**Floor-standing automatic clinical chemistry analyzer with rack loader and console**

**Who needs it**
- Hospital laboratories that run blood chemistry all day, with urgent samples in between.

**What it must do**
- 1,000 photometric tests an hour.
- End-point and rate assays: readings every few seconds, up to 10 minutes after the sample goes in, from 340 to 800 nm, at 37 ± 0.1 °C.
- Sodium, potassium and chloride as well.
- Sample dosing in steps of 0.1 µL or finer; reaction volumes from 100 µL.
- Room for 130 routine tubes in racks. Urgent samples overtake waiting ones.
- Barcoded tubes, 13 or 16 mm across, 75 or 100 mm long.
- At least 80 reagent positions, kept at 2 to 8 °C day and night.

**Where it stands**
- Cabinet within 2.0 × 1.2 m, doors shut; the console may overhang one end.
- No higher than 2.0 m with everything open or raised.
- At most 600 kg dry; rolls through a 1.2 m doorway.
- Samples and reagents are loaded standing, 700 to 1,100 mm above the floor.
- One 230 V, 16 A socket; purified water and drain on hoses of 12 mm bore.

**Safety**
- IEC 61010-1; reach distances to ISO 13857.
- Opening a loading cover stops what a hand can reach, but a dose already begun is finished.
- A 10-litre leak reaches neither the floor nor the electrics.

**Business**
- 300 machines a year.
- Works cost under 32,000 euros; tooling under 300,000 euros in all.
- We have machining, sheet metal, welding, electronics and final assembly. Regular suppliers cast, mould, form, extrude, spin, print, coat, and make optics, glass, motors and pumps.

# The design

**What 1,000 tests an hour means**

One test starts every 3.6 s. Ten minutes of readings are 167 cycles. Dosing and warming the first reagent take 26 more and the wash 7, so 200 cuvettes are in use at once. At 8 mm pitch they fill a ring of 255 mm radius.

| Choice | Taken | Rejected, and why |
|---|---|---|
| Cuvette motion | Ring turns 199 places a cycle, in three moves | One place a cycle: each cuvette meets a fixed beam once in 12 minutes, useless for rate assays |
| Cuvettes | Glass, washed in place | Disposable: 8,000 pieces of waste in eight hours |
| Wavelengths | Grating and twelve diodes | Filter wheel: at 270°/s a cuvette passes in 1.8/270 = 6.7 ms, too short for twelve filters |
| Racks | 16 lanes and a shuttle | Belt queue: 130 tubes ahead delay an urgent one by at least 130 × 3.6 s = 7.8 min |
| Reagents | 45 twin bottles, mouths in two circles | 80 single mouths in one circle at the inner circle's 26.5 mm pitch: radius 338 mm instead of 238 |
| Reagent arms | Two | One: two errands of about 2.5 s do not fit in 3.6 s |

**Turning the ring in 1.6 s**

The rotor plate weighs 2.5 kg. Glass, holders and liquid add 0.6 kg near the rim, which makes about 0.12 kg m². A size 57 stepper with an 8:1 belt gives 6 N m, so 50 rad/s². The three moves take 358/270 + 3 × 4.7/50 = 1.6 s, which leaves 2.0 s for dosing, stirring and washing. The spindle runs in two preloaded 7205 bearings.

The reagent carousel uses the same drive. With 8 kg of bottles it has about 0.38 kg m² and makes a half turn in 0.9 s. Two half turns and two draws take about 3.4 s, so bottle order matters.

**Five arms, one drive**

Three probe arms reach 215 mm and two mixers 120 mm. All share one lift-and-swing drive. A hollow ball spline lets the swing motor stay still; riding on the lift, its 0.37 kg would add half to the 0.7 kg that moves. The 7 mm bore takes the tube and the leads.

- Lift: 26 N against 7 N of weight gives 27 m/s². The power-off brake holds 0.3 N m / 6.4 mm = 47 N.
- Swing: 0.66 N m on about 0.005 kg m² reaches 300°/s in 0.04 s.
- The sample arm is busiest: 268° of swing, two 160 mm strokes, rinse, draw and dose come to about 3.3 s.

Each probe gives way by 5 mm against a spring and trips a light barrier.

**Small doses**

A syringe screw of 2 mm lead moves 0.01 mm a full step. A 6 mm piston then moves 0.28 µL, good enough for reagents but too coarse for samples. The sample syringe has a 2 mm piston: 0.031 µL.

**Warm ring, cold bowl**

The cuvettes hang in a heated aluminium channel with 1 mm of air on each side radially. A heated floor and a foam-lined lid close the space round the rotor. A water bath would need pumping and cleaning.

The reagent bowl has 15 mm of foam. It leaks about 0.69 m² × 0.036/0.015 × 20 K = 33 W, taken out by four thermoelectric coolers. They have an always-on supply, apart from the drives.

**Racks under the deck**

Sixteen lanes at 28.5 mm take 456 of the 466 mm between the posts. A shuttle fetches any rack, and the last lane has its own urgent flap. A 100 mm tube stands up to z = 919. The rails above it are therefore 20 mm high, with undersides at 926; 40 mm tube would reach down to 906 and block it.

The shuttle stack weighs about 3.4 kg, and 26 N brings it to 400 mm/s in 0.05 s. The five lifts and three rack axes share one belt-slide layout.

**Frame and datum**

A welded frame of 40 × 40 × 4 steel tube stands on six castors and six levelling feet. The carousels, arm drives and wash lift sit on one 12.7 mm aluminium plate; the rack traverse has its own shimmed seats. In steel the plate would weigh about 75 kg more and take the machine to 605 kg. Peeled shims, nominally 3 mm, take up the frame's welding error.

**Pieces and processes**

The tooling limit decides the covers. A steel mould for a cover over a metre long would take much of it, so fifteen covers and trays are thermoformed, with draft, and any openings are routed. Only five small parts are moulded.

| Pieces | Material | Process |
|---|---|---|
| Frame | Mild steel S235 | Sawn and laser-cut, welded, drilled, powder-coated |
| Datum plate, rotor | Aluminium 6061-T6 | Laser-cut, jig-drilled |
| Drive columns, lift brackets, head beams | Aluminium 6061-T6 | Milled, anodised |
| Carousel spindles | Stainless 303 | Turned from ground hollow bar |
| Heating ring | Aluminium 6063-T6 | Extruded, rolled, with a 9° gap for the photometer |
| Cold bowl | Aluminium 5052-H32 | Spun |
| Cuvette sectors | PC | Injection-moulded, 3,000 a year |
| Racks, tray sectors, two head caps | ABS | Injection-moulded |
| Decks, doors, housings | ABS V0 | Thermoformed |
| Fascia, rack bezel | PC-ABS V0 | Thermoformed, painted |
| Hood, guard | Smoked acrylic | Thermoformed |
| Side and rear panels | Steel DC01, 1.52 mm | Laser-cut, powder-coated; side panels bent |
| Probes, wash nozzles | Stainless 316 | Drawn capillary, cut; probes bent |
| Syringe chambers, manifolds | Acrylic | Sawn from cast bar, drilled |

Bought: motors, rails, splines, bearings, glass cuvettes, optics, pumps, valves, coolers, the electrolyte module, supplies, computer, screen and its arm.

**Water in front, electrics behind**

Tanks, liquid pumps and syringes stand in a formed tray behind the front doors. The control boards, transformer and supplies sit behind a splash wall, under a roof that drips forward into the tray. The computer stands apart, under the rack section. Leads from above go round the roof's lip, so water does not follow them. Small cable chains serve each arm's lift and the shuttle.

**Assembly and service**

1. Weld, drill and coat the frame; slide the datum plate in from the end onto its shims.
2. Fit the carousels, arm drives, wash lift and rack slides.
3. Fit the decks, then the heads on their shafts.
4. Add hood, console, wet and electrical units, panels and doors.

A hatch in the reaction lid gives access to the cuvette sectors and, through holes in the rotor, to the lamp.

**Check against the brief**

- 1,000 tests an hour: the ring fits by calculation; the reagent carousel's 3.4 s, the sample arm's 3.3 s and the wash stop are tight. To be tested. Once an open rack flap makes sampling wait, each 3.6 s of it costs a test.
- Ten minutes of readings, one in every cycle but one: missed by about 3 s; the last reading comes just under 166 × 3.6 = 598 s after the sample. The ring's second stop must come one place sooner, so that the sample goes in a cycle earlier: 3.6 s gained.
- 340 to 800 nm: met, twelve wavelengths.
- 37 ± 0.1 °C and 2 to 8 °C: to be tested.
- Electrolytes: met by the bought module, but not beside 1,000 photometric tests. Two strokes of about 90 mm to its cup take the sample arm 0.4 s, and 0.3 s is left, so each such sample costs a test. The buyer must say whether that will do; if not, the module needs its own probe.
- Dosing step: met, 0.031 µL; accuracy to be tested.
- 100 µL: met; it stands 4.8 mm deep, with the beam's axis at 3 mm, and 85 µL already cover the beam.
- Tubes: met, 150 routine and 10 urgent places. The machine comes with 13 racks, three of them for urgent samples; the other ten hold only 100 routine tubes, so three more must be supplied with it.
- Urgent samples first: met, any lane can be fetched next.
- Tube sizes and barcodes: met; a sprung finger in each pocket holds either diameter against the reading slot.
- Reagents: met, 90 positions.
- Cabinet: met, 1,804 × 1,088 mm, which also passes the doorway.
- Height: met, about 1,790 mm with the hood open.
- Mass: 530 kg, an estimate; to be weighed. The castors carry 6 × 150 = 900 kg on a flat floor. On an uneven one three may bear it all, and the one that is alone in its row then takes about half, 530/2 = 265 kg: missed, and castors for that load are needed.
- Loading height: met, racks at 800 mm, reagent lid at 984 mm.
- Socket: met, a transformer of 2,500 VA against 230 × 16 = 3,680 VA. Water and drain: met, 12 mm barbs.
- Covers: missed at the sample arm, whose needle counts as within reach through an open rack flap that doesn't stop it, and at the lanes' solenoid end stop, which has 5 mm of travel and 10 N and is left to the controller. The rack flaps stop the shuttle and the reagent lid stops its tray, while the arms finish. Raising the hood cuts power to every stepper motor, but not to the mixers' small paddle motors. There is no separate emergency button. The flaps must also cut the end stop's current, and the hood the paddle motors'.
- ISO 13857: missed at the sample needle and at drives under the deck, the rest to be tested. The sample needle over its tube is 220 mm from the nearest rack window. That would be enough if the window's lower part, 25 × 65 mm, counted as an opening of its own, which needs 200; with the tubes' slot above it, the opening is 123 mm high and needs 850. A lock must keep the rack flaps shut until the dose is done, the end stop up and the needle parked, and sampling must wait while one is open. The reaction ring's belt runs on about 380 mm from the same window: it needs a fixed cover, as does every other drive within the 850 that keeps moving. IEC 61010-1: to be tested.
- Leak: missed. The tray holds 10 L, as about 13 L fit round its units, but the water then stands about 28 mm deep and wets the liquid pumps' motors, whose undersides are 10 mm up. The inlet and drain hoses run outside the tray along the left side, and the computer and the two air pumps in front of it have no drip roof. The liquid pumps must stand 25 mm higher, and so must the inlet valve, whose coil is only 2 mm above that water. The hoses must run in a sleeve that drains into the tray, and the computer and air pumps get a roof.
- Works cost and tooling: not costed; both must be added up from suppliers' prices and our own hours, against 32,000 and 300,000 euros. Formed covers, five moulds and shared drives serve them.

Two weak spots are not accepted. Under the shut hood only the controller keeps the sample arm from its last 13° of swing: a fixed stop at 224° must do it. And the console carries about 11 kg on an arm rated for 14, so nobody should lean on its tray. Somebody will: the arm and its post must hold that load too, which has to be worked out and tested.

**Readings, covers, leak, castors, sample arm and console still open**

None of the changes asked for above is in the model that follows. All of them hold up its release.

design.py (build123d, millimetres) builds the pieces and their assembly, and ends with product, the parts list, where each made piece names the folder of its shop programs. Its other words: bodies: what moves as one, the first standing still; joins: how the copies of a body hold; joints: a tree, each at 0 in the pose drawn; stops: copies that meet at the end of a range; loops: pins that close a linkage; couples: gears, screws, belts and cables; springs: their two ends; cables: drawn only; order: each copy with the way it comes from, and how far; show: about six seconds of the product at work; bends: pressed aside as the other moves; yearly: how many are made in a year; spec: the ratings, loads, sizes and flows of such a product; drives: what moves each axis; tools: tool points with their payload. Part 1 of 7:

FILE: design.py
"""Floor-standing clinical chemistry analyzer, 1,000 tests an hour, with rack loader and console."""

import functools
import math
from collections import defaultdict

from build123d import *


# Cabinet: x from the left side panel, y from the side panels' front edge
WIDTH, DEPTH, DECK_Z = 1800, 1000, 950
BAY_SPLIT, DECK_SPLIT = 1266, 1270  # seams between the analytical section and the rack section
THIN, MEDIUM, FIRM, STOUT, HEAVY, SLAB = 1.21, 1.52, 1.9, 3.04, 6.35, 12.7  # stock gauges
DECK_WALL, COVER_WALL, HOOD_WALL = 4, 3, 4
PANEL_Z, PANEL_FLANGE = (56, 939), 30

# Frame of square tube
TUBE, FLAT_TUBE, TUBE_WALL, TUBE_R = 40, 20, 4, 5  # the rails that racks pass under are flat
POST_X, POST_Y, BRACE_X = (24, 1270, 1776), (22, 978), 580  # middles of the tubes
FLOOR_Z, DATUM_Z = 90, 610  # tops of the base plate and of the datum plate
FRAME_FRONT, FRAME_BACK = POST_Y[0] - TUBE / 2, POST_Y[1] + TUBE / 2
SHIM = 3  # the frame is drilled after welding; the datum plate and the traverse lie on shims that take up its 2 mm each way
BASE_RAIL_Z, MID_RAIL_Z, TOP_RAIL_Z = FLOOR_Z - HEAVY - TUBE / 2, DATUM_Z - SLAB - SHIM - TUBE / 2, DECK_Z - DECK_WALL - TUBE / 2
DECK_TAPE = 1  # foam between the left rail and the deck, under the mound
DECK_RAIL_Y = [238 + 180 * k for k in range(4)]  # under the rack deck
CASTOR_X, CASTOR_Y, FOOT_OFFSET, PAD_Z = (200, 1000, 1560), (260, 780), 100, FLOOR_Z - HEAVY - SLAB  # a foot stands beside each castor, on one pad
GUARD_SPANS = {"Long bay guard": (80, 1184), "Short bay guard": (1300, 1720)}

# Doors, fascia and trims
DOOR_Y, DOOR_Z = (-60, -28), (30, 767)
DOOR_W, RACK_DOOR_W, DOOR_EDGE, DOOR_GAP = 610, 516, 20, 2
DOOR_CORNER, DOOR_HEEL, DOOR_FOOT, DOOR_ROUND = 45, 8, (22, 22, 70), 5  # corner radii; depth, height and radius of the curved-in foot; edge radius
PIVOT_IN, PIVOT_Y, PIVOT_Z, DOOR_SWING, DOOR_LIFT = 13, -47, (101, 695), 105, 7
STAY_AT, STAY_LONG, STAY_WASHER, LINER_FLANGE = (170, 62), 280, 1.5, 15  # a stay's pivot, from its door's pin
FASCIA_LOW, FASCIA_BROW, FASCIA_CREASE, FASCIA_CHIN, FASCIA_CORNER = 707, -14, (-66, 845), (-64, 812), 40
NOSE_W, NOSE_Y, NOSE_TOP, RECESS_Y, RECESS_TOP, TRIM_LOW = 14, -40, 790, -21, 775, 60  # the dark frame round the doors
GRIP_X, GRIP_Y, GRIP_TOP = (250, 1016), -9, 797
FLAP_X, FLAP_Z = (797, 1168), (800, 890)
WINDOW_X, STAT_X, WINDOW_LOW, WINDOW_END = (1269, 1718), (1724, 1746), 772, 810
WINDOW_HINGE, WINDOW_LEAN, WINDOW_SWING = (-9, 935), 26, 90  # y and z
DRAFT, RIM_GAP = 1.5, 0.1  # of formed covers; a trimmed rim stands back by a glue line

# Deck, hood and rear housing
MOUND_R, MOUND_TOP_R, MOUND_Z, LID_R, LID_SEAM, LID_GRIP = 306, 281, 980, 274, (470, 396), (258, 192)
REACTION_LID_R, REACTION_LID_Z, HUB_R, HUB_Z = 282, 965, 95, 1030
HATCH_HEADING, HATCH = 240, [(112, -40, 8), (248, -100, 8), (268, -32, 60), (268, 32, 60), (248, 100, 8), (112, 40, 8)]  # for the cuvettes and the lamp
HOOD_X, HOOD_Y, HOOD_TOP, HOOD_LOW, HOOD_CORNER = (478, 1286), (12, 630), 1255, 953, 75
ROOF_R, ROOF_FLAT, HOOD_LEAN = 1600, 590, 3.5
HANDLE_X, HANDLE_Z, HANDLE_SIZE, PAD_X = 886, 1025, (150, 44), (670, 1096)
GUARD_X, GUARD_FRONT, GUARD_TOP = (186, 494), (455, 408), 1236
HOUSING_X, HOUSING_Y, HOUSING_TOP = (185, 1505), (720, 885), 1272
CANOPY_X, CANOPY_Y, CANOPY_Z = (242, 1286), (642, 760), (1251, 1268)
SHOULDER_X, SHOULDER_Y, SHOULDER_Z = (1288, 1532), 555, 1236
LIGHT_X, LIGHT_Y, LIGHT_SIZE = 856, 662, (212, 26, 19)
HOOD_HINGE, HOOD_HINGE_X, HOOD_SWING = (636, 1251), (560, 720, 1044, 1204), 70  # y and z
CANOPY_POST_X, CANOPY_POST_Y, CANOPY_POST = (275, 1262), 740, 25
STRUT_FOOT, STRUT_HEAD, STRUT_EYE, STRUT_BOSS_D = (CANOPY_POST_Y, 976), (541, 1206), 10, 60

# Console
CONSOLE_X, CONSOLE_POST_Y, CONSOLE_POST_TOP = 1776, 810, 1116
ARM_ROOT, ARM_TIP, ARM_WIDE, ARM_HIGH, ARM_LINK = (800, 1222), (425, 1114), 56, 76, 48  # y and z of the beam's pivots; the link lies so far under them
ARM_SWIVEL, ARM_RISE = 90, 32
MONITOR_SIZE, MONITOR_Z = (536, 322, 38), 1378
UPRIGHT_Y, UPRIGHT_Z, UPRIGHT_W, UPRIGHT_DUCT = (250, 290), (1004, 1450), 96, (7, 27)  # a duct on each side of the web
TRAY_W, TRAY_Y, TRAY_TOP = 424, (-42, 228), 1027
KEYBOARD_AT, MOUSE_AT, SCANNER_Y = (1722, 52), (1928, 46), 182

# Carousels and the shafts round them
REAGENT_AT, REACTION_AT = (345, 365), (930, 484)
CUVETTE_R, CUVETTES, SECTORS, CUVETTE_TOP = 255, 200, 10, 945
BOTTLES, TRAY_SECTORS, MOUTH_R, BOTTLE_Z = 45, 5, (238, 190), 842  # two mouths to a bottle: 90 positions
PROBE_REACH, MIXER_REACH = 215, 120
HEAD_Z, MIXER_Z, HEAD_HIGH = 1128, 1052, 38  # undersides of the raised heads
TIP_Z, PADDLE_TIP_Z, FINE_TIP = 986, 988, 4.5  # tips of the raised probes and paddles; the sample probe's fine end stands out so far
CRASH_TRAVEL = 5  # probes and wash nozzles give way so far against their springs
# the cuvette served and the head's heading there; headings of the drive and of the head at rest; swing from and to; stroke; how far down it stands
ARMS = {"reagent 1": dict(cuvette=104, serves=94, heading=235, rest=104, swing=(-8, 142), stroke=142, down=0),
        "reagent 2": dict(cuvette=92, serves=-38, heading=120, rest=-55, swing=(-140, 10), stroke=142, down=0),
        "sample": dict(cuvette=148, serves=182, heading=240, rest=197, swing=(57, 237), stroke=160, down=0),  # under the shut hood the controller stops it at 224, past the ISE cup
        "mixer 1": dict(cuvette=72, serves=268, heading=140, rest=200, swing=(190, 280), stroke=70, down=0),
        "mixer 2": dict(cuvette=22, serves=259, heading=95, rest=169, swing=(169, 262), stroke=70, down=50)}
# Each cycle of 3.6 s the ring stops three times, so many places on, and ends one place short of a turn: the wash head works at the last stop, reagent 1 and
# both mixers at the first, sample and reagent 2 at the second. A washed cuvette gets reagent 1 after 1 cycle, sample after 26, its first stir after 33,
# reagent 2 after 82 and its second stir after 83; it is read once a cycle until it is washed again after 193. Probes and wash head wait just over the cuvettes
# while the ring turns (1.6 s), so that the three stops take 1.8 s.
RING_STOPS = (53, 122, CUVETTES - 1)
WASH_STEPS = ("dry", "empty", "water", "empty", "water", "empty", "detergent", "empty")  # a cuvette meets them from last to first
WASH_CUVETTES, WASH_SHAFT_R, WASH_HEAD_Z, WASH_TIP_Z = range(52, 60), 315, (1030, 1044), 968
OPTICS_HEADING, ISE_HEADING = 250, 220

# Carousel drive
HOUSING_HIGH, SPINDLE_D, SPINDLE_BORE, CAROUSEL_MOTOR_X, CAROUSEL_TEETH = 90, 50, 15, 158.1, 160  # for a belt 615 long
CAROUSEL_BELT_Z, CODE_DISC_R, CODE_SLOT = 717.5, 88, 1.3
ROTOR_R, ROTOR_TOP, CHANNEL_Z, LAMP_LOW = 240, 940.5, (906, 938), 890
POT_Z, POT_FOAM, POT_LID_FOAM = 929, 20, 6  # underside of the heated floor, 2 under the rotor; foam under it and under the lid
BOWL_R, BOWL_Z, BOWL_WALL, FOAM = 265, 828, 2.28, 15
BOWL_HOLE, SEAL_BOSS, SEAL_TOP = 70, (47, 41), 835.5  # the seal's boss: radii of its flange and its screws; it stands 5 over the bowl's floor

# Racks
LANES, LANE_PITCH, LANE_X, RACK_Z, LANE_BED_Y = 16, 28.5, 1307, 800, 17
RACK_SIZE, TUBE_PITCH, RACK_SEAT, RACK_CHAMFER = (23, 205, 62), 20, 20, 1.2  # tubes up to 100 long pass under the top rails
TUBE_D, TUBE_X, TUBE_SINK = 13, -2.8, 0.68  # a tube stands against the slot that its barcode is read through, its foot in a hole of the seat
GATE_Y, GATE_TOOTH, GATE_STROKE = 127.5, (4.5, 7.7, 4), 5  # the lanes' end stop: its teeth's sides from a lane's middle, and their height
CHAIN_Y, CHAIN_D, CHAIN_OFFSET = 815, 16, 40  # the shuttle's cable chain
DETENT_Y, DETENT_W, DETENT_HIGH = 18, 3, 0.8  # a rubber ridge across the lanes, so far behind the racks' fronts
RACK_GRIP = (18, 8, 48)  # the tab that a rack is pulled out by: how far it stands out, its head's width and its height
LANE_Y, SHUTTLE_NOSE, SHUTTLE_LANE, SAMPLING_X = 23, 231, 1, 1230  # front ends of a rack's body in its lane, and of the shuttle
SHUTTLE_Y = SHUTTLE_NOSE + 4 + RACK_GRIP[0]  # of a rack's body on the shuttle; for its last tube the hook pushes it out by the tab's length
TRAVERSE_Y, FEED_Y, HOOK_Y = 460, 518, 483
FEED_Z, HOOK_Z = 726, 763  # faces of their plates

# Screw slide of the syringes and the wash head: z out of its web, x along the rail
SCREW_ENDS, SCREW_WIDE, SCREW_AXIS, PISTON_AXIS, SCREW_STROKE = (-50, 94), 90, 34, 60, 60
SCREW_RAIL, NUT_LEG, CHAMBER = (110, 25), (-26, -14), (34, 90)  # the rail's length and middle
PILOT_DEEP = 3  # the nut block's seat for the wash shaft or a piston's end
PISTON_D, SAMPLE_PISTON_D, PISTON_LENGTH = 6, 2, 125  # a full step moves 0.28 and 0.031 microlitres
CHAMBER_BORE, SAMPLE_BORE = (8, 73), 4.5
SEAL_SEAT_D, GUIDE_HIGH, SEAL_FLANGE, SEAL_HIGH, SEAL_WALL = 13, 5, 0.8, 3, 2  # a seal's flange as it is clamped, its body's height and wall
PORT = (6, 12)  # thread of every fitting

# Lower compartment
WALL_Y, WALL_X, WALL_TOP = 560, (60, 1240), 462
ROOF_FRONT, ROOF_BACK, ROOF_POST_X = (500, 502), (950, 534), (90, 730, 1215)  # y and z of the drip roof's underside
FLOOR_TRAY_X, FLOOR_TRAY_Y = (56, 1240), (48, 508)
WET_PANEL_Y, WET_PANEL_X, WET_PANEL_TOP = 170, (80, 640), 500
SYRINGE_X, SYRINGE_Z, MANIFOLD_X, MANIFOLD_Z, VALVE_PITCH = (155, 267, 379), 260, 525, (160, 245, 330, 415), 22
VALVE_THREAD, VALVE_SEAT, GALLERY_Y, OUTLET_Y = 16, 27, -7, -20  # a valve's depths in the manifold; y from the wet panel
SEAT_SEAL, SEAT_SQUEEZE = 1, 0.2  # a valve's nose presses a flat seal onto the cavity's flat floor
WELL_VALVES = (0, 5, 6, 7, 8, 9, 10)  # these feed the wells, each through an orifice
TANK_X, TANK_Y, TANK_SIZE = (770, 950, 1130), 185, (160, 230, 290)
BOARD_X, BOARD_PITCH, BOARD_Z, TUBING_Z, WIRING_Z, TRUNK_Y = 170, 160, 400, 537, 478, 612
BOARD_THICK, STANDOFF = 1.6, 10
MOTOR_BOARD, MAIN_BOARD, LEVEL_BOARD, LANE_BOARD, DETECTOR_BOARD = (150, 100), (150, 100), (70, 20), (440, 16), (64, 44)

# Belt slide, the same on every axis: z out of its plate, x along the rail
SLIDE_PLATE, SLIDE_NEAR, SLIDE_FAR = 8, -20, 54  # plate: thickness and edges
RAIL_W, RAIL_H, RAIL_PITCH = 12, 8, 50
TRUCK_L, TRUCK_W, TRUCK_H, TRUCK_HOLES = 35, 27, 13, (15, 20)  # miniature 12 carriage
SLIDER_L, SLIDER_W, SLIDER_TOP = 40, 38, 29
BELT_Y, BELT_Z, BELT_W = 26, 16, 6
BELT_LAND, BELT_BACK = 0.254, 0.634  # inside and outside the pitch line
TAKE_UP = 1.5  # every belt's motor slides so far each way
CLAMP_SCREW_X, CLAMP_SCREW_Z = 15, 24.5
BUFFER_D, BUFFER_Y = 8, -10.5
SENSOR_SCREW, SENSOR_BEAM, SENSOR_SLOT = -11, 6, 5.5
NEMA17 = dict(side=42.3, pitch=31, pilot=22, shaft=5, stub=24, slot=3.8)
NEMA23 = dict(side=56.4, pitch=47.14, pilot=38.1, shaft=8, stub=21, slot=4.5)

# Arm drive: origin on the shaft
COLUMN_X, COLUMN_TOP = 44, 895
LIFT_MOTOR_Z, LIFT_IDLER_Z, LIFT_HOME_Z = 640, 880, 845
LIFT_BOSS = (LIFT_HOME_Z - 34, LIFT_HOME_Z - 20)  # the bracket's bearing boss
DRIVE_HEAD_HIGH, DRIVE_SHELF = 16, 6
SWING_MOTOR_X, SWING_TEETH = 87.9, 80  # for a belt 280 long
SPLINE_D, SPLINE_BORE, SPLINE_NUT = 12, 7, (21, 35)
SLEEVE_TOP, CODE_Z, CODE_R, CODE_HEADING = 929, COLUMN_TOP - SENSOR_SLOT, 21, 320
BEAM_THICK, CAP_WALL = 8, 2
SLIP = 0.03  # play of a seat for retaining compound or a set screw
BRAKE_D, BRAKE_LONG = 40, 24  # on the back of each lift's motor
COLUMN_DOWELS = {DATUM_Z: (4, 44), COLUMN_TOP: (6, 30)}  # y of the dowel and the diamond pin at the column's two ends
DIAMOND_PLAY, DIAMOND_LAND, DIAMOND_FLANK = 0.03, 0.5, 30  # a diamond pin's head: its play, the width of its two lands and the angle of its flats
DIAMOND_SHANK, DIAMOND_TIGHT = 4.5, 0.025  # its shank's length and interference (x6 in H7), which keeps it from turning
DRIVE_DUCT = (82, -34)  # where a drive's leads go down through the datum plate
LOOP_X, LOOP_R, LOOP_D = -24, 18, 10  # the cable chain that takes a shaft's tube and leads through the stroke, on the side away from the belt: its moving end, bend radius and size
HEAD_WIDE, HUB_LOW, HUB_TOP, KEEPER_HIGH = (44, 32), 9, 6, 12
PROBE_D, PROBE_WALL, PROBE_LEG, PROBE_BEND = 1.6, 0.4, 18, 4  # the probe's top is bent over toward the shaft
SAMPLE_TIP = (0.7, 0.3)  # outside and bore
LEVEL_BOARD_X, PREHEATER_X, HEAD_TUBE = 98, 151, (-6, 29)  # y and z of the probe's tube under the cap
PADDLE_D, PADDLE_FLAT, PADDLE_JOINT = 1.5, 14, 18  # the paddle meets the motor's shaft so far under the motor
PADDLE_LENGTH = MIXER_Z + 1 + BEAM_THICK - PADDLE_JOINT - PADDLE_TIP_Z
LEVEL_BOARD_HOLES = [(LEVEL_BOARD_X + way * (LEVEL_BOARD[0] / 2 - 5), 0) for way in (-1, 1)]
WELL_Z = (914, 944)


# ---------------------------------------------------------------- features

UP, DOWN, LEFT, RIGHT, FRONT, BACK = (0, 0, 1), (0, 0, -1), (-1, 0, 0), (1, 0, 0), (0, -1, 0), (0, 1, 0)
CUT, KEEP = Mode.SUBTRACT, Mode.INTERSECT
PLAN, SIDE, FACE = Plane.XY, Plane.YZ, Plane.XZ  # sketches in (x, y), (y, z) and (x, z); FACE rises toward -y
PITCH = {2: 0.4, 2.5: 0.45, 3: 0.5, 4: 0.7, 5: 0.8, 6: 1, 8: 1.25, 10: 1.5, 12: 1.75, 16: 2}
CLEARANCE = {2: 2.4, 2.5: 2.9, 2.9: 3.4, 3: 3.4, 4: 4.5, 5: 5.5, 6: 6.6, 8: 9, 12: 13.5}
WASHER_THICK = 0.6


def polar(r, angle, about=(0, 0)):
    return about[0] + r * math.cos(math.radians(angle)), about[1] + r * math.sin(math.radians(angle))


def grid(dx, dy, about=(0, 0)):
    return [(about[0] + i * dx / 2, about[1] + j * dy / 2) for i in (-1, 1) for j in (-1, 1)]


def at(x=0, y=0, z=0, up=UP, turn=0):
    """A place whose z points along up."""
    return Location(Plane((x, y, z), x_dir=BACK if abs(up[0]) == 1 else RIGHT, z_dir=up)) * Rot(0, 0, turn)


def block(x0, x1, y0, y1, z0, z1, mode=Mode.ADD):
    with Locations(((x0 + x1) / 2, (y0 + y1) / 2, (z0 + z1) / 2)):
        Box(abs(x1 - x0), abs(y1 - y0), abs(z1 - z0), mode=mode)


def rod(d, z0, z1, spots=((0, 0),), mode=Mode.ADD):
    with Locations(*[(x, y, (z0 + z1) / 2) for x, y in spots]):
        Cylinder(d / 2, abs(z1 - z0), mode=mode)


def peg(d, length, place, mode=Mode.ADD):
    with Locations(place):
        Cylinder(d / 2, length, align=(Align.CENTER, Align.CENTER, Align.MIN), mode=mode)


def outline(points):
    """A face through (u, v) or (u, v, corner radius)."""
    edges, ends = [], []
    for before, here, after in zip(points[-1:] + points[:-1], points, points[1:] + points[:1]):
        p, r = Vector(here[:2]), here[2] if len(here) > 2 else 0
        a, b = (Vector(before[:2]) - p).normalized(), (Vector(after[:2]) - p).normalized()
        half = math.acos(max(-1, min(1, a.dot(b)))) / 2
        reach = r / math.tan(half) if r else 0
        ends.append((p + a * reach, p + (a + b).normalized() * (r / math.sin(half) - r) if r else None, p + b * reach))
    for (start, middle, end), following in zip(ends, ends[1:] + ends[:1]):
        if middle is not None:
            edges.append(Edge.make_three_point_arc(start, middle, end))
        if (following[0] - end).length > 1e-6:
            edges.append(Edge.make_line(end, following[0]))
    return Face(Wire(edges))


def oblong(u0, u1, v0, v1, r=0):
    return [(u0, v0, r), (u1, v0, r), (u1, v1, r), (u0, v1, r)]


def inset(points, by):
    """A counter-clockwise outline moved inward, radii and all."""
    moved = []
    for before, here, after in zip(points[-1:] + points[:-1], points, points[1:] + points[:1]):
        a, b = (Vector(here[:2]) - Vector(before[:2])).normalized(), (Vector(after[:2]) - Vector(here[:2])).normalized()
        across = Vector(-a.Y - b.Y, a.X + b.X).normalized()
        p, r = Vector(here[:2]) + across * (by / across.dot(Vector(-a.Y, a.X))), here[2] if len(here) > 2 else 0
        moved.append((p.X, p.Y, r and max(r - math.copysign(1, a.cross(b).Z) * by, 0)))
    return moved


def arc_band(inner, outer, start, end):
    """A piece of a ring about the origin, between two angles."""
    a, b = ([polar(r, angle) for angle in (start, (start + end) / 2, end)] for r in (outer, inner))
    return Face(Wire([Edge.make_three_point_arc(*a), Edge.make_line(a[2], b[2]), Edge.make_three_point_arc(*b[::-1]), Edge.make_line(b[0], a[0])]))


def disc(d, spot=(0, 0)):
    return Pos(*spot) * Face(Wire.make_circle(d / 2))


def slope(degrees):
    return math.tan(math.radians(degrees))


def prism(shape, low, high, plane=PLAN, mode=Mode.ADD):
    """Extrudes an outline or a sketch from low to high over its plane."""
    face = outline(shape) if isinstance(shape, list) else shape
    extrude(plane.offset(low) * face, amount=abs(high - low), dir=plane.z_dir * math.copysign(1, high - low), mode=mode)


def drafted(points, low, high, draft, plane=PLAN, mode=Mode.ADD):
    """An outline at low that closes in by the draft angle on its way to high."""
    face = plane.offset(low) * outline(points)
    face = face if face.normal_at().dot(plane.z_dir) * (high - low) > 0 else -face
    extrude(face, amount=abs(high - low), taper=draft, mode=mode)


def turned(points, mode=Mode.ADD, about=(0, 0)):
    """Revolves an outline of (radius, z)."""
    revolve(Pos(*about) * (Plane.XZ * outline(points)), Axis((*about, 0), UP), mode=mode)


def ring(outer, bore, z0, z1, lead=0):
    """A tube with a lead-in on its four edges."""
    a, b = bore / 2, outer / 2
    turned([(a + lead, z0), (b - lead, z0), (b, z0 + lead), (b, z1 - lead), (b - lead, z1), (a + lead, z1), (a, z1 - lead), (a, z0 + lead)] if lead else oblong(a, b, z0, z1))


def sharp(solid, edge):
    """Whether the two faces at an edge meet at an angle."""
    a, b = (face.normal_at(edge @ 0.5) for face in solid.faces() if any(edge.is_same(own) for own in face.edges()))
    return a.dot(b) < 0.99


def bent(path, thick, low, high, plane):
    """Sheet along the mid-line path, with bends of one thickness inside."""
    points = [Vector(p) for p in path]
    ways = [(b - a).normalized() for a, b in zip(points, points[1:])]
    sides = []
    for side in (1, -1):
        row = []
        for p, a, b in zip(points, ways[:1] + ways, ways + ways[-1:]):
            across = Vector(-a.Y - b.Y, a.X + b.X).normalized()
            q, bend = p + across * (side * thick / 2 / across.dot(Vector(-a.Y, a.X))), a.cross(b).Z * side
            row.append((q.X, q.Y, 0 if abs(bend) < 1e-9 else thick if bend > 0 else 2 * thick))
        sides += row[::side]
    prism(sides, low, high, plane)


# ---------------------------------------------------------------- parts list, hole table and order of assembly

PIECES, PLACES, HOLES, BODIES = {}, defaultdict(list), defaultdict(dict), defaultdict(list)
JOINS, JOINTS, STOPS, LOOPS, COUPLES, DRIVES, TOOLS, BENDS, SPRINGS, FLOWS, CABLES = ([] for _ in range(11))
ALU, STEEL, SHEET, GALVANISED, STAINLESS = "aluminium 6061-T6", "mild steel S235", "steel DC01", "galvanised steel DX51D", "stainless steel 304"
WHITE, SLATE, BLACK, SMOKED = "#ececec plastic", "#46505a paint", "#1b1c1e plastic", "#343435 smoked translucent plastic"
ANODISED, ENAMEL = "black anodised aluminium", "#e6e6e6 paint"


def shelled(skin, wall, trim, openings=()):
    """A formed cover: its skin less the room inside, trimmed to a box, less its routed openings, each (face, depth along its normal)."""
    with BuildPart() as piece:
        add(skin(0, 20))
        add(skin(wall, 30), mode=CUT)
        block(*(side + RIM_GAP * (-1) ** k for k, side in enumerate(trim)), KEEP)
        for face, depth in openings:
            extrude(face, amount=depth, mode=CUT)
    return piece.part


def opening(shape, plane, start, end):
    """A cut that a router makes from start to end over a plane."""
    face = plane.offset(start) * (outline(shape) if isinstance(shape, list) else shape)
    return face if face.normal_at().dot(plane.z_dir) * (end - start) > 0 else -face, abs(end - start)


def drill(blank, holes):
    """Cuts a piece's holes from the hole table; gives the piece, and each hole as it came out."""
    tools, found = [], []
    for hole in holes:
        axis = Axis(hole["at"], hole["along"])
        depths = sorted({round((p - axis.position).dot(axis.direction), 3) for p, _ in blank.find_intersection_points(axis)})
        walls = [(a, b) for a, b in zip(depths[::2], depths[1::2]) if b > 0.05 - hole["sink"] and a < hole["depth"] - 0.05]
        if not walls:
            continue
        start = max(walls[0][0], -hole["sink"])
        through = walls[-1][1] < hole["depth"] + 0.3 * hole["d"] + hole["floor"]
        end = walls[-1][1] if through else hole["depth"]
        spot = lambda depth: Plane(axis.position + axis.direction * depth, z_dir=axis.direction)
        tools.append(Solid.make_cylinder(hole["d"] / 2, end - start + 0.5 + 0.5 * through, spot(start - 0.5)))
        if hole["sink"]:
            tools.append(Solid.make_cylinder(hole["head"] / 2, 0.5 - start, spot(start - 0.5)))
        elif hole["point"]:
            tools.append(Solid.make_cone(hole["d"] / 2, 0, 0.3 * hole["d"], spot(end)))
        elif hole["head"]:
            tools.append(Solid.make_cone(hole["head"] / 2 + 0.5, hole["d"] / 2, (hole["head"] - hole["d"]) / 2 + 0.5, spot(-0.5)))
        found.append(dict(hole, at=tuple(spot(start).origin), depth=end - start, sink=-start if hole["sink"] else 0, through=through))
    ends = [[Vector(h["at"]) + Vector(h["along"]) * depth for depth in (0, h["depth"])] for h in found]
    within = lambda i, k: found[i]["d"] == found[k]["d"] and all(sum((p - q).length for q in ends[k]) < found[k]["depth"] + 0.001 for p in ends[i])
    found = [h for i, h in enumerate(found) if not any(within(i, k) and (k < i or not within(k, i)) for k in range(len(found)) if k != i)]  # copies share holes
    with BuildPart() as piece:
        add(blank)
        if tools:
            add(tools, mode=CUT)
    return piece.part, found


def listed(name, entry):
    def register(model):
        @functools.cache
        @functools.wraps(model)
        def make():
            make.blank = model()
            part, make.holes = drill(make.blank, list(HOLES[name].values())) if HOLES[name] else (make.blank, [])
            if "bought" in entry:
                entry.setdefault("threads", []).extend(dict(male=False, d=h["d"], pitch=h["pitch"], to=Vector(h["at"]) + Vector(h["along"]) * h["depth"], **{"from": h["at"]}) for h in make.holes if h["pitch"])
                entry["threads"] or entry.pop("threads")
            return part
        make.name, make.entry, PIECES[name] = name, entry, entry
        return make
    return register


def made(name, material, finish, **more):
    return listed(name, dict(folder=name.lower().replace(" ", "_"), material=material, finish=finish, **more))


def bought(name, sold_as, material=None, finish=None, grams=None, **more):
    return listed(name, {k: v for k, v in dict(bought=sold_as, material=material, finish=finish, grams=grams, **more).items() if v is not None})


def stud(d, z0, z1, pitch=None, male=True):
    return [{"male": male, "d": d, "pitch": pitch or PITCH[d], "from": (0, 0, z0), "to": (0, 0, z1)}]


def copies(make):
    return [place * make() for place in PLACES[make.name]]


def place_of(copy):
    name, _, number = copy.rpartition("-")
    return PLACES[name][int(number) - 1]


def body_of(copy):
    return next(name for name, members in BODIES.items() if copy in members)


class Bench:
    """A sub-assembly with its own origin: places copies, enters their holes and joins, and keeps the order of its steps."""

    def __init__(self, name, origin=Location(), steps=None):
        self.name, self.origin, self.steps = name, origin, [] if steps is None else steps

    def shifted(self, place):
        return Bench(self.name, self.origin * place, self.steps)

    def aside(self, name, place=Location()):
        return Bench(name, self.origin * place)

    def point(self, *p):
        return tuple(round(v, 4) for v in (self.origin * Pos(*p)).position)

    def way(self, direction):
        return tuple(round(a - b, 6) for a, b in zip((self.origin * Pos(*direction)).position, self.origin.position))

    def copy(self, make, place, body):
        PLACES[make.name].append(self.origin * place)
        BODIES[body].append(f"{make.name}-{len(PLACES[make.name])}")
        return BODIES[body][-1]

    def step(self, names, way, travel):
        if isinstance(way, str):
            self.steps.append({"put": names, "in_place": way})
        elif isinstance(way, list):
            self.steps.append({"put": names, "path": [self.way(move) for move in way]})
        else:
            self.steps.append({"put": names, "from": self.way(way), "travel": travel})

    def put(self, make, place=Location(), body="frame", way=UP, travel=40, **joins):
        """One copy; a keyword such as press=other joins it."""
        return self.many(make, [place], body, way, travel, **joins)[0]

    def many(self, make, places, body="frame", way=UP, travel=40, **joins):
        names = [self.copy(make, place, body) for place in places]
        JOINS.extend([name, other, kind] for kind, others in joins.items() for other in ([others] if isinstance(others, str) else others) for name in names)
        self.step(names, way, travel)
        return names

    def unit(self, parts, place=Location(), way=UP, travel=40):
        """The parts of one bought unit, each (function, body) or (function, body, place), in one step."""
        names = [self.copy(part[0], place * part[2] if len(part) > 2 else place, part[1]) for part in parts]
        self.step(names, way, travel)
        return names

    def fit(self, group, way=UP, travel=400):
        self.steps.append({"group": group.name, "steps": group.steps})
        self.step(["@" + group.name], way, travel)

    def hole(self, copy, place, d, depth, pitch=0, head=0, sink=0, ream=False, floor=1.5, point=False, flat=False):
        """Enters a hole that runs down from place in that copy's piece. flat: its floor is a seat, and is milled square."""
        local = place_of(copy).inverse() * self.origin * place
        start, along = local.position, (local * Pos(0, 0, -1)).position - local.position
        table, key = HOLES[copy.rpartition("-")[0]], tuple(round(v, 1) + 0 for v in (*start, *along))
        depth = max(depth, table[key]["depth"]) if key in table else depth
        table[key] = dict(at=tuple(round(v, 4) for v in start), along=tuple(round(v, 6) for v in along), d=d, depth=depth, pitch=pitch, head=head, sink=sink, ream=ream, floor=floor, point=point, flat=flat)

    def screws(self, make, places, through, into, sink=0, travel=0, out=None):
        """Screws at places, with clearance holes in through and threads in into (one copy, or one for each); sink: how deep their heads lie."""
        d, length, head = make.size
        pitch = PITCH.get(d, 0)
        nuts = into if isinstance(into, list) else [into] * len(places)
        for place, nut in zip(places, nuts):
            for k, copy in enumerate(through if isinstance(through, list) else [through]):
                self.hole(copy, place, CLEARANCE[d], length, head=(1.5 * d + 2 if sink else head) * (k == 0), sink=sink * (k == 0))
            sold = "bought" in PIECES[nut.rpartition("-")[0]]
            self.hole(nut, place, d if pitch else 2.3, length + (0.5 if sold else 4 * pitch or 2), pitch, floor=-0.3 * d if sold else 1.5)
        names = [self.copy(make, place, body_of(nuts[0])) for place in places]
        way, travel = (places[0] * Pos(0, 0, 1)).position - places[0].position, travel or length + sink + 4
        self.step(names, [tuple(way * travel), out] if out else tuple(way), travel)
        return names

    def joint(self, name, kind, on, point, axis, span=None, **more):
        JOINTS.append(dict(name=name, type=kind, on=on, moves=name, at=self.point(*point), axis=self.way(axis), **({"range": span} if span else {}), **more))
        return name

    def through(self, body, *points):
        """Points of a cable, each (x, y, z) or (x, y, z, direction)."""
        return [[body, self.point(*p[:3]), *([self.way(p[3])] if len(p) > 3 else [])] for p in points]


def cable(d, finish, *stretches):
    """A cable from point to point. It passes through those that have a direction, and rounds the corner at the others."""
    points, through = [p for stretch in stretches for p in stretch], []
    points = [p for p, after in zip(points, points[1:] + [None]) if not after or math.dist(p[1], after[1]) > 0.5]
    note = lambda body, p, way: through.append([body, tuple(round(v, 2) for v in p), tuple(round(v, 3) for v in way.normalized())])
    for k, (body, p, *way) in enumerate(points):
        p = Vector(p)
        a, b = p - Vector(points[max(k - 1, 0)][1]), Vector(points[min(k + 1, len(points) - 1)][1]) - p
        if way or not a.length * b.length or a.get_angle(b) < 2:
            note(body, p, Vector(way[0]) if way else a + b)
        else:
            reach = min(max(4.5 * d, 12) * slope(a.get_angle(b) / 2), a.length * (0.48 if k > 1 else 0.95), b.length * (0.48 if k < len(points) - 2 else 0.95))
            note(body, p - a.normalized() * reach, a)
            note(body, p + b.normalized() * reach, b)
    CABLES.append({"d": d, "finish": finish, "through": through})


# ---------------------------------------------------------------- standard parts

@functools.cache
def screw(kind, d, length):
    """kind: cap (ISO 4762), button (ISO 7380), sunk (ISO 10642), set (ISO 4026) or tapping."""
    sold_as = {"cap": "ISO4762 M", "button": "ISO7380 M", "sunk": "ISO10642 M", "set": "ISO4026 M", "tapping": "TAPPING "}[kind] + f"{d}x{length}"
    r, socket = d / 2, {"cap": 0.8, "set": 0.5}.get(kind, 0.62) * d
    head = {"cap": [(r, 0), (0.75 * d + 0.5, 0), (0.75 * d + 0.5, d), (0, d)],
            "button": [(r, 0), (0.95 * d, 0), (0.95 * d, 0.12 * d), (0.7 * d, 0.4 * d), (0.4 * d, 0.55 * d), (0, 0.55 * d)],
            "tapping": [(r, 0), (0.95 * d, 0), (0.95 * d, 0.48 * d), (0.6 * d, 0.83 * d), (0, 0.83 * d)],
            "sunk": [(r, -0.62 * d), (1.12 * d, 0), (0, 0)], "set": [(r, 0), (0, 0)]}[kind]

    @bought(f"{kind.capitalize()} screw {sold_as.split()[1]}", sold_as, finish="stainless steel")
    def make_screw():
        with BuildPart() as piece:
            turned([(0, -length), (r, -length), *head])
            prism([polar(socket / math.sqrt(3), 60 * k) for k in range(6)], head[-1][1], head[-1][1] - 0.45 * d, mode=CUT)
        return piece.part
    make_screw.size = d, length, 2.24 * d if kind == "sunk" else 0
    return make_screw


def set_screw(bench, hub, d, length, radius, z, turn=0):
    """A set screw in hub whose tip bears on a shaft of that radius."""
    place = Rot(0, 0, turn) * at(radius + length, 0, z, RIGHT)
    bench.hole(hub, place * Pos(0, 0, 30), d, 30 + length, PITCH[d])
    return bench.put(screw("set", d, length), place, body_of(hub), (*polar(1, turn), 0), length + 6)


@functools.cache
def dowel(d, length):
    @bought(f"Dowel {d}x{length}", f"ISO2338 {d}x{length}", finish="ground steel")
    def make_dowel():
        with BuildPart() as piece:
            turned([(0, 0), (0.4 * d, 0), (d / 2, 0.15 * d), (d / 2, length - 0.15 * d), (0.4 * d, length), (0, length)])
        return piece.part
    return make_dowel


@functools.cache
def diamond_pin(d, length):
    """The second pin of a pair. Its head bears on two lands, toward +x and -x, and gives way along y, where the first pin or the pilot lies."""
    r, shank = (d - DIAMOND_PLAY) / 2, (d + DIAMOND_TIGHT) / 2

    @bought(f"Diamond pin {d}x{length}", f"diamond locating pin {d} x {length}, shank {d} x6, head {2 * r:g}, hardened and ground", "stainless steel 440C", "ground steel", round(0.005 * d * d * length, 2))
    def make_diamond_pin():
        tip = DIAMOND_LAND / 2 + r * slope(DIAMOND_FLANK)
        with BuildPart() as piece:
            turned([(0, 0), (0.4 * d, 0), (shank, 0.15 * d), (shank, DIAMOND_SHANK), (r, DIAMOND_SHANK), (r, length - 0.15 * d), (0.4 * d, length), (0, length)])
            for side in (-1, 1):
                prism([(0, side * tip), (d, side * (tip - d * slope(DIAMOND_FLANK))), (0, side * 2 * d), (-d, side * (tip - d * slope(DIAMOND_FLANK)))], DIAMOND_SHANK, length, mode=CUT)
        return piece.part
    return make_diamond_pin


def fit_dowels(bench, d, length, places, into, deep, pin=dowel):
    """Presses dowels so deep into a face; each place has its z out of that face."""
    for place in places:
        bench.hole(into, place, d, deep + 1.5, ream=True)
    way = (places[0] * Pos(0, 0, 1)).position - places[0].position
    return bench.many(pin(d, length), [place * Pos(0, 0, -deep) for place in places], body_of(into), tuple(way), deep + 2, press=into)


def dowel_holes(bench, d, places, copy, deep):
    """The holes of the piece that goes onto those dowels."""
    for place in places:
        bench.hole(copy, place * Rot(180, 0, 0), d, deep + 1.5, ream=True)


BEARINGS = {"6800": (10, 19, 5), "6805": (25, 37, 7), "7205": (25, 52, 15)}


@functools.cache
def bearing(number, side):
    bore, outer, wide = BEARINGS[number]
    standard = number != "7205"

    @bought(f"Bearing {number} {side} ring", f"BEARING {number}" if standard else "angular contact ball bearing 7205, 25 x 52 x 15", finish="ground steel", grams=None if standard else 64)
    def make_bearing_ring():
        split = bore + 0.32 * (outer - bore)
        with BuildPart() as piece:
            ring(*((split, bore) if side == "inner" else (outer, split + 0.1)), 0, wide, 0.3)
        return piece.part
    return make_bearing_ring


def seat_bearing(bench, number, z, housing, body):
    """The outer ring is set in retaining compound."""
    outer, inner = bench.unit([(bearing(number, "outer"), body_of(housing)), (bearing(number, "inner"), body)], at(z=z), UP, 90)
    JOINS.append([outer, housing, "glue"])
    return inner


def stepper_case(frame, length):
    """Flange on z = 0, body below, lead socket toward -y."""
    half, corner = frame["side"] / 2, 0.1 * frame["side"]
    with BuildPart() as piece:
        for z0, z1, nick in ((-8, 0, corner), (9 - length, -8, 1.5 * corner), (-length, 9 - length, corner)):
            prism([p for k in range(4) for p in (tuple(Vector(half, half - nick).rotate(Axis.Z, 90 * k))[:2], tuple(Vector(half - nick, half).rotate(Axis.Z, 90 * k))[:2])], z0, z1)
        rod(frame["pilot"], 0, 1.6)
        block(-8, 8, -half - 5, -half, 1 - length, 8 - length)
        rod(frame["shaft"] + 0.1, 4 - length, 2, mode=CUT)
    return piece.part


def lead_socket(bench, body, frame, length):
    return bench.through(body, *((0, -frame["side"] / 2 - out, 4.5 - length) for out in (5, 24)))


def stepper_rotor(frame, length, stub):
    with BuildPart() as piece:
        rod(frame["shaft"], 4.05 - length, stub)
        block(frame["shaft"] / 2 - 0.5, 9, -5, 5, stub - 15, stub, CUT)  # flat for the set screw
    return piece.part


STEPPER_17 = "hybrid stepper motor with lead socket, size 42 x 48, 2 A, 0.55 N m"


@bought("Stepper 17 case", STEPPER_17, "laminated steel", "black paint", 360)
def make_stepper_17_case():
    return stepper_case(NEMA17, 48)


@bought("Stepper 17 rotor", STEPPER_17, "stainless steel 303", "ground steel", 10)
def make_stepper_17_rotor():
    return stepper_rotor(NEMA17, 48, NEMA17["stub"])


BRAKE_STEPPER = "hybrid stepper motor with lead socket, size 42 x 48, 2 A, 0.55 N m, with power-off brake 24 V 4 W, 0.3 N m"


@bought("Brake stepper case", BRAKE_STEPPER, "laminated steel", "black paint", 520)
def make_brake_stepper_case():
    with BuildPart() as piece:
        add(stepper_case(NEMA17, 48))
        rod(BRAKE_D, -48 - BRAKE_LONG, -48)
    return piece.part


@bought("Brake stepper rotor", BRAKE_STEPPER, "stainless steel 303", "ground steel", 10)
def make_brake_stepper_rotor():
    return stepper_rotor(NEMA17, 48, NEMA17["stub"])


def pitch_radius(teeth, pitch=2):
    return teeth * pitch / (2 * math.pi)


def pulley(teeth, pitch, face, bore, hub, hub_length):
    """Belt's middle on z = 0, hub below."""
    r = pitch_radius(teeth, pitch) - BELT_LAND
    with BuildPart() as piece:
        prism([polar(r - deep * 0.375 * pitch, 360 / teeth * (k + part)) for k in range(teeth) for part, deep in ((-0.18, 0), (0.18, 0), (0.28, 1), (0.72, 1))], -face / 2, face / 2)
        rod(2 * r + 3.8, face / 2, face / 2 + 1)
        rod(2 * r + 3.8, -face / 2 - 1, -face / 2)
        if hub_length:
            rod(hub, -face / 2 - 1 - hub_length, -face / 2 - 1)
        rod(bore, -50, 50, mode=CUT)
    return piece.part


@bought("Motor pulley", "GT2 motor pulley, 20 teeth, bore 5, one set screw", "aluminium 6061", "aluminium", 6)
def make_motor_pulley():
    return pulley(20, 2, 7, 5, 16, 7)


IDLER = "idler pulley GT2, 20 teeth, on two ball bearings, with spacer hub"


@bought("Idler wheel", IDLER, "aluminium 6061", "aluminium", 4)
def make_idler_wheel():
    return pulley(20, 2, 7, 7.1, 0, 0)


@bought("Idler hub", IDLER, "steel", "ground steel", 6)
def make_idler_hub():
    with BuildPart() as piece:
        rod(10, -BELT_Z, -4.8)
        rod(7, -4.8, 4.8)
        rod(10, 4.8, 7)
    return piece.part


@functools.cache
def belt(small, large, centres, pitch=2, wide=BELT_W):
    """Round a pulley at the origin and one at x = centres; its teeth are left off."""
    r1, r2 = pitch_radius(small, pitch), pitch_radius(large, pitch)
    lean = math.asin((r2 - r1) / centres)
    length = round(2 * centres * math.cos(lean) + r1 * (math.pi - 2 * lean) + r2 * (math.pi + 2 * lean))

    @bought(f"Belt {pitch}M {length}", f"timing belt round-tooth {pitch} mm, {wide} wide, endless, {length} long", "rubber", "black rubber", round(length * wide * pitch / 1600, 1), flexible=True)
    def make_belt():
        with BuildPart() as piece:
            for grow, mode in ((BELT_BACK, Mode.ADD), (-BELT_LAND, CUT)):
                prism(link(2 * (r1 + grow), 2 * (r2 + grow), centres), -wide / 2, wide / 2, mode=mode)
        return piece.part
    return make_belt


def link(d1, d2, centres):
    """The outline round a circle at the origin and one at x = centres."""
    angle = 90 + math.degrees(math.asin((d2 - d1) / 2 / centres))
    a, b, c, d = (Vector(polar(size / 2, way * angle, (x, 0))) for size, x, way in ((d1, 0, 1), (d1, 0, -1), (d2, centres, -1), (d2, centres, 1)))
    return Face(Wire([Edge.make_three_point_arc(a, (-d1 / 2, 0), b), Edge.make_line(b, c), Edge.make_three_point_arc(c, (centres + d2 / 2, 0), d), Edge.make_line(d, a)]))


def motor_slots(frame, spot):
    """Slots along x for a motor's boss and its four screws."""
    return [Pos(x - TAKE_UP, y) * link(d, d, 2 * TAKE_UP) for d, spots in ((frame["pilot"] + 0.3, [spot]), (frame["slot"], grid(frame["pitch"], frame["pitch"], spot))) for x, y in spots]


def motor_seat(frame, spot, low, high):
    for slot in motor_slots(frame, spot):
        prism(slot, low, high, mode=CUT)


def rail_name(length):
    return f"miniature profile rail 12 with carriage, {length} long, holes at {RAIL_PITCH // 2}, 2.84 kN"  # every second hole takes a screw; the others are left off


@functools.cache
def rail(length):
    @bought(f"Rail {length}", rail_name(length), "bearing steel", "ground steel", round(0.65 * length))
    def make_rail():
        w = RAIL_W / 2
        with BuildPart() as piece:
            prism([(-w, 0), (w, 0), (w, 4.5), (w - 1, 5.5), (w, 6.5), (w, RAIL_H), (-w, RAIL_H), (-w, 6.5), (1 - w, 5.5), (-w, 4.5)], -length / 2, length / 2, SIDE)
        return piece.part
    return make_rail


@functools.cache
def truck(length):
    @bought(f"Carriage {length}", rail_name(length), "bearing steel", "ground steel", 34)
    def make_carriage():
        w, h = RAIL_W / 2 + 0.04, RAIL_H + 0.04
        with BuildPart() as piece:
            block(-TRUCK_L / 2, TRUCK_L / 2, -TRUCK_W / 2, TRUCK_W / 2, 3, TRUCK_H)
            prism([(-w, 0), (w, 0), (w, 4.5), (w - 1, 5.5), (w, 6.5), (w, h), (-w, h), (-w, 6.5), (1 - w, 5.5), (-w, 4.5)], -TRUCK_L, TRUCK_L, SIDE, CUT)
        return piece.part
    return make_carriage


@bought("End buffer", "polyurethane stop buffer 8 x 10 on an M3 stud", "steel and polyurethane", "black plastic", 1.5, threads=stud(3, 0, -3))
def make_end_buffer():
    with BuildPart() as piece:
        rod(BUFFER_D, 0, 10)
        rod(3, -3, 0)
    return piece.part

@bought("Photo sensor", "slotted photo sensor 24 V with plug, slot 4", "PC", BLACK, 3)
def make_photo_sensor():
    with BuildPart() as piece:
        block(-5, 10, -4, 4, 0, 11)
        block(-16, -5, -4, 4, 0, 3)
        block(1, 10, -4, 4, SENSOR_SLOT - 2, SENSOR_SLOT + 2, CUT)
    return piece.part


def fit_sensor(bench, name, place, on, screw_length=8):
    """The place has its x toward the flag and its z out of the face."""
    sensor = bench.put(make_photo_sensor, place, body_of(on), tuple((place * Pos(-1, 0, 0)).position - place.position), 14)
    bench.screws(screw("cap", 3, screw_length), [place * at(SENSOR_SCREW, 0, 3)], sensor, on)
    SENSORS[name] = bench.shifted(place).through(body_of(on), (-5, 0, 9), (-24, 0, 9))


@bought("Crash sensor", "miniature fork light barrier 5 V with lead, gap 5", "PC", BLACK, 0.6)
def make_crash_sensor():
    """Origin on the needle that it straddles. A sprung holder that rises 2 mm cuts the beam, which passes beside the needle."""
    with BuildPart() as piece:
        block(-7, 3, -5.5, 5.5, 0, 5)
        block(-13, -7, -3, 3, 0, 2)
        block(-3, 3, -2.6, 2.6, 0, 5, CUT)
    return piece.part


def fit_crash_sensor(bench, place, on):
    bench.screws(screw("cap", 2, 4), [place * at(-10, 0, 2)], bench.put(make_crash_sensor, place, body_of(on)), on)


def sprung_needle(bench, name, spot, holder, seat, keeper, spring, spring_z):
    """A needle's holder slides up from its seat to the keeper, against a spring between those heights."""
    on = body_of(seat)
    bench.joint(name, "slide", on, (*spot, spring_z[0]), UP, (0, CRASH_TRAVEL))
    STOPS.extend({"joint": name, "at": end, "between": [holder, other]} for end, other in ((0, seat), (CRASH_TRAVEL, keeper)))
    SPRINGS.append({"copy": spring, "from": [name, bench.point(*spot, spring_z[0])], "to": [on, bench.point(*spot, spring_z[1])]})


def fit_stepper(bench, name, plate, thick, belt_z, turn=0, brake=False):
    """A size 42 motor in the slots of a plate that thick, behind z = 0, with its pulley at belt_z."""
    body = body_of(plate)
    rotor_body = bench.joint(name + " motor", "hinge", body, (0, 0, 0), UP)
    make_case, make_rotor = (make_brake_stepper_case, make_brake_stepper_rotor) if brake else (make_stepper_17_case, make_stepper_17_rotor)
    case, rotor = bench.unit([(make_case, body, at(turn=turn)), (make_rotor, rotor_body)], way=DOWN, travel=30)
    bench.screws(screw("cap", 3, thick + 4), [at(x, y, thick) for x, y in grid(NEMA17["pitch"], NEMA17["pitch"])], [], case)
    wheel = bench.put(make_motor_pulley, at(z=belt_z), rotor_body, UP, 20)
    set_screw(bench, wheel, 3, 5, NEMA17["shaft"] / 2 - 0.5, belt_z - 8)
    SOCKETS[name] = lead_socket(bench.shifted(at(turn=turn)), body, NEMA17, 48)
    return case, rotor, wheel


SOCKETS, SENSORS, PORTS = {}, {}, {}  # where each axis's motor lead and sensor lead end, and other leads and tubes


@functools.cache
def standoff(d, length):
    @bought(f"Standoff M{d}x{length}", f"brass spacer bolt M{d} x {length}, male and female", "brass", "nickel", round(0.018 * d * d * length, 1), threads=stud(d, 0, -max(d, 5)))
    def make_standoff():
        with BuildPart() as piece:
            prism([polar(1.04 * d, 60 * k) for k in range(6)], 0, length)
            rod(d, -max(d, 5), 0)
        return piece.part
    return make_standoff


def fit_standoffs(bench, d, length, places, on, out=None):
    length = round(length)
    for place in places:
        bench.hole(on, place, d, max(d, 5) + 4 * PITCH[d], PITCH[d])
    way = (places[0] * Pos(0, 0, 1)).position - places[0].position
    return bench.many(standoff(d, length), places, body_of(on), [tuple(way * 40), out] if out else tuple(way), 10)


@functools.cache
def grommet(hole, bore, thick):
    @bought(f"Grommet {hole}x{bore}", f"rubber grommet for a {hole} mm hole, {hole} x {bore}, {round(thick, 1):g} mm panel", "rubber", "black rubber", round(hole / 16, 1))
    def make_grommet():
        with BuildPart() as piece:
            turned([(bore / 2, -thick), (hole / 2, -thick), (hole / 2, 0), (hole / 2 + 2, 0), (hole / 2 + 2, 2), (bore / 2, 2)])
        return piece.part
    return make_grommet


@functools.cache
def lock_washer(d):
    @bought(f"Lock washer M{d}", f"toothed lock washer DIN 6798 A, M{d}", "spring steel", "zinc steel", round(d * d / 125, 2))
    def make_lock_washer():
        with BuildPart() as piece:
            prism([polar(r * d, 30 * k + turn) for k in range(12) for r, turn in ((0.76, 0), (1, 2), (1, 18), (0.76, 20))], 0, WASHER_THICK)
            rod(d + 0.3, 0, WASHER_THICK, mode=CUT)
        return piece.part
    return make_lock_washer


def fit_panel(bench, panel, places, members):
    """Screws a painted panel on; a toothed washer under the first screw bonds it to the earthed frame."""
    bench.put(lock_washer(4), places[0], way=tuple((places[0] * Pos(0, 0, 1)).position - places[0].position), travel=10)
    bench.screws(screw("button", 4, 8), [places[0] * Pos(0, 0, WASHER_THICK), *places[1:]], panel, members)


# ---------------------------------------------------------------- belt slide: rail, buffers, motor, idler, belt, clamp and home sensor

@made("Belt clamp", "aluminium 6063-T6", "aluminium")
def make_belt_clamp():
    """Pinches the belt against the slider's side; its foot is the home flag."""
    side, jaw = SLIDER_W / 2, SLIDER_W / 2 + BELT_LAND + BELT_BACK
    with BuildPart() as piece:
        prism([(side, SLIDER_TOP), (side, 20), (jaw, 20), (jaw, SENSOR_SLOT - 1), (34, SENSOR_SLOT - 1), (34, SENSOR_SLOT + 1), (side + 4, SENSOR_SLOT + 1), (side + 4, SLIDER_TOP)],
              -SLIDER_L / 2, SLIDER_L / 2, SIDE)
    return piece.part


def rail_screws(length, middle):
    return [middle + RAIL_PITCH * (k - length // RAIL_PITCH / 2) for k in range(length // RAIL_PITCH + 1)]


def fit_rail(bench, name, plate, length, middle, span):
    """A rail about x = middle with its carriage at x = 0, and a buffer at each end of span."""
    body = body_of(plate)
    bench.joint(name, "slide", body, (0, 0, TRUCK_H), RIGHT, span)
    track, carriage = bench.unit([(rail(length), body, at(middle)), (truck(length), name)])
    bench.screws(screw("cap", 3, 8), [at(x, 0, 3.5) for x in rail_screws(length, middle)], track, plate, sink=RAIL_H - 3.5)
    for end, way in zip(span, (-1, 1)):
        place = at(end + way * (TRUCK_L + BUFFER_D) / 2, BUFFER_Y)
        bench.hole(plate, place, 3, 8, PITCH[3])
        STOPS.append({"joint": name, "at": end, "between": [carriage, bench.put(make_end_buffer, place, body, UP, 16)]})
    return carriage


def belt_slide(bench, name, plate, make_slider, length, middle, span, motor_x, idler_x, speed, slider_place=Location(), brake=False):
    """The bench's origin lies on the plate's face under the slider."""
    body = body_of(plate)
    carriage = fit_rail(bench, name, plate, length, middle, span)
    case, rotor, wheel = fit_stepper(bench.shifted(at(motor_x, BELT_Y, -SLIDE_PLATE, turn=180)), name, plate, SLIDE_PLATE, SLIDE_PLATE + BELT_Z, 180, brake)
    idler_body = bench.joint(name + " idler", "hinge", body, (idler_x, BELT_Y, 0), UP)
    hub, idler = bench.unit([(make_idler_hub, body), (make_idler_wheel, idler_body)], at(idler_x, BELT_Y, BELT_Z))
    bench.screws(screw("cap", 4, 30), [at(idler_x, BELT_Y, BELT_Z + 7)], hub, plate)
    slider = bench.put(make_slider, slider_place, name)
    bench.screws(screw("cap", 3, 8), [at(x, y, TRUCK_H + 5) for x, y in grid(*TRUCK_HOLES)], slider, carriage, sink=SLIDER_TOP - TRUCK_H - 5)
    clamp = bench.put(make_belt_clamp, body=name)
    bench.screws(screw("cap", 3, 10), [at(x, SLIDER_W / 2 + 4, CLAMP_SCREW_Z, BACK) for x in (-CLAMP_SCREW_X, CLAMP_SCREW_X)], clamp, slider)
    band = bench.put(belt(20, 20, abs(idler_x - motor_x)), at(min(motor_x, idler_x), BELT_Y, BELT_Z), body, "wound")
    fit_sensor(bench, name, at(span[1] + SLIDER_L / 2 - 4, 36, 0, turn=-90), plate)
    COUPLES.append({"follows": name + " motor", "drive": name, "between": [wheel, clamp], "belt": band, "ratio": 360 / 40})
    COUPLES.append({"follows": idler_body, "drive": name + " motor", "between": [idler, wheel], "belt": band})
    DRIVES.append({"joint": name, "by": [case, rotor], "rated": 26, "peak": 60, "speed": speed, **({"brake": True} if brake else {})})  # 0.55 N m on a pulley of 12.7; the belt bears 26 N for good
    return slider


# ---------------------------------------------------------------- welded frame, datum plate, castors and feet

DATUM = "Datum plate-1"
CROSS = POST_Y[1] - POST_Y[0] - TUBE
LANE_RAIL_Z, LANE_ARM = RACK_Z - 6 - TUBE / 2, 138
TUBES = {"Base rail": POST_X[2] - POST_X[0] + TUBE, "Front top rail": POST_X[1] - POST_X[0] + TUBE, "Rack top rail": POST_X[2] - POST_X[1], "Rear top rail": POST_X[2] - POST_X[0] + TUBE,
         "Front post": TOP_RAIL_Z - TUBE / 2 - FLOOR_Z, "Rack post": TOP_RAIL_Z + TUBE / 2 - FLAT_TUBE - FLOOR_Z, "Rear post": TOP_RAIL_Z - TUBE / 2 - FLOOR_Z,
         "Long waist rail": POST_X[1] - POST_X[0] - TUBE, "Fascia rail": POST_X[1] - POST_X[0] - TUBE, "Short waist rail": POST_X[2] - POST_X[1] - TUBE, "Lane rail": POST_X[2] - POST_X[1] - TUBE, "Lane arm": LANE_ARM,
         "Deck rail": POST_X[2] - POST_X[1] - TUBE,
         "Base cross rail": CROSS, "Waist cross rail": CROSS, "Left top cross rail": CROSS, "Middle top cross rail": CROSS, "Right top cross rail": CROSS}
FLAT_TUBES, FLAT_RAIL_Z = ("Rack top rail", "Middle top cross rail", "Deck rail"), TOP_RAIL_Z + (TUBE - FLAT_TUBE) / 2


@functools.cache
def frame_tube(name):
    """Tube along z, about its middle."""
    @made(name, STEEL, ENAMEL)
    def make_frame_tube():
        high = FLAT_TUBE if name in FLAT_TUBES else TUBE
        section = oblong(-TUBE / 2, TUBE / 2, -high / 2, high / 2, TUBE_R)
        with BuildPart() as piece:
            prism(section, -TUBES[name] / 2, TUBES[name] / 2)
            prism(inset(section, TUBE_WALL), -TUBES[name] / 2, TUBES[name] / 2, mode=CUT)
        return piece.part
    return make_frame_tube


@made("Base plate", STEEL, ENAMEL)
def make_base_plate():
    with BuildPart() as piece:
        prism(oblong(POST_X[0] - TUBE / 2, POST_X[2] + TUBE / 2, FRAME_FRONT, FRAME_BACK, 2), FLOOR_Z - HEAVY, FLOOR_Z)
    return piece.part


WASH_HEADING = (WASH_CUVETTES[0] + WASH_CUVETTES[-1]) / 2 * 360 / CUVETTES
WASH_AT = polar(WASH_SHAFT_R, WASH_HEADING, REACTION_AT)


@made("Datum plate", ALU, "aluminium")
def make_datum_plate():
    left, right, front, back = POST_X[0] - 16, POST_X[1] + 18, FRAME_FRONT + TUBE + 3, FRAME_BACK - TUBE - 3
    near, far = TRAVERSE_Y + SLIDE_NEAR - 5, TRAVERSE_Y + SLIDE_FAR + 26
    with BuildPart() as piece:
        prism([(left, front, 4), (right, front, 4), (right, near, 4), (1168, near, 10), (1168, far, 10), (right, far, 4), (right, back, 4), (left, back, 4)], DATUM_Z - SLAB, DATUM_Z)
        rod(36, DATUM_Z - SLAB, DATUM_Z, [arm["duct"] for arm in ARMS.values()], CUT)
    return piece.part


def hinge_arm(foot):
    """Origin on the pin; the neck keeps 6 degrees clear of the open door's edge."""
    rim = Vector(COVER_WALL - PIVOT_IN, DOOR_Y[1] - PIVOT_Y).rotate(Axis.Z, -DOOR_SWING - 6).Y
    post = (FRAME_FRONT + TUBE_R - PIVOT_Y, FRAME_FRONT + TUBE - TUBE_R - PIVOT_Y)
    with BuildPart() as piece:
        prism([(0, -6), (40, -6, 12), (40, post[1], 4), (foot, post[1]), (foot, post[0]), (27, post[0], 2), (27, rim, 2), (0, rim)], -HEAVY, 0)
        rod(13, -HEAVY, 0)
    return piece.part


@made("Outer hinge arm", STEEL, ENAMEL)
def make_outer_hinge_arm():
    return hinge_arm(POST_X[0] + TUBE / 2 - DOOR_EDGE - PIVOT_IN)


@made("Middle hinge arm", STEEL, ENAMEL)
def make_middle_hinge_arm():
    return hinge_arm(DOORS["right door"][0] - PIVOT_IN - POST_X[1] + TUBE / 2)


CATCH_FACE, MAGNET_THICK = DOOR_Y[0] + COVER_WALL + THIN, 5
# name: x of the hinged edge, the way that the door runs from it, width
DOORS = {"left door": (DOOR_EDGE, 1, DOOR_W), "right door": (DOOR_EDGE + 2 * DOOR_W + DOOR_GAP, -1, DOOR_W), "rack door": (WIDTH - DOOR_EDGE, -1, RACK_DOOR_W)}


@made("Catch post", STEEL, ENAMEL)
def make_catch_post():
    with BuildPart() as piece:
        ring(20, 12, 0, FRAME_FRONT - CATCH_FACE - MAGNET_THICK)
    return piece.part


@made("Foot pad", STEEL, ENAMEL)
def make_foot_pad():
    """Gives the castor's screws and the foot their length of thread."""
    with BuildPart() as piece:
        prism(oblong(-48, FOOT_OFFSET + 24, -48, 48, 8), PAD_Z, PAD_Z + SLAB)
    return piece.part


@bought("Castor", "heavy machine castor 50 x 36 nylon, swivel plate 84 x 84, 150 kg", "pressed steel and nylon", "zinc steel", 580)
def make_castor():
    with BuildPart() as piece:  # wheel, fork and plate as one piece
        prism(oblong(-42, 42, -42, 42, 6), PAD_Z - 4, PAD_Z)
        rod(54, PAD_Z - 14, PAD_Z - 4)
        prism([(-26, PAD_Z - 14), (4, 17, 6), (28, 17, 6), (26, PAD_Z - 14)], -23, 23, FACE)
        block(-30, 50, -19, 19, 0, PAD_Z - 18, CUT)
        peg(50, 36, at(16, -18, 25, BACK))
        peg(10, 50, at(16, -25, 25, BACK))
    return piece.part
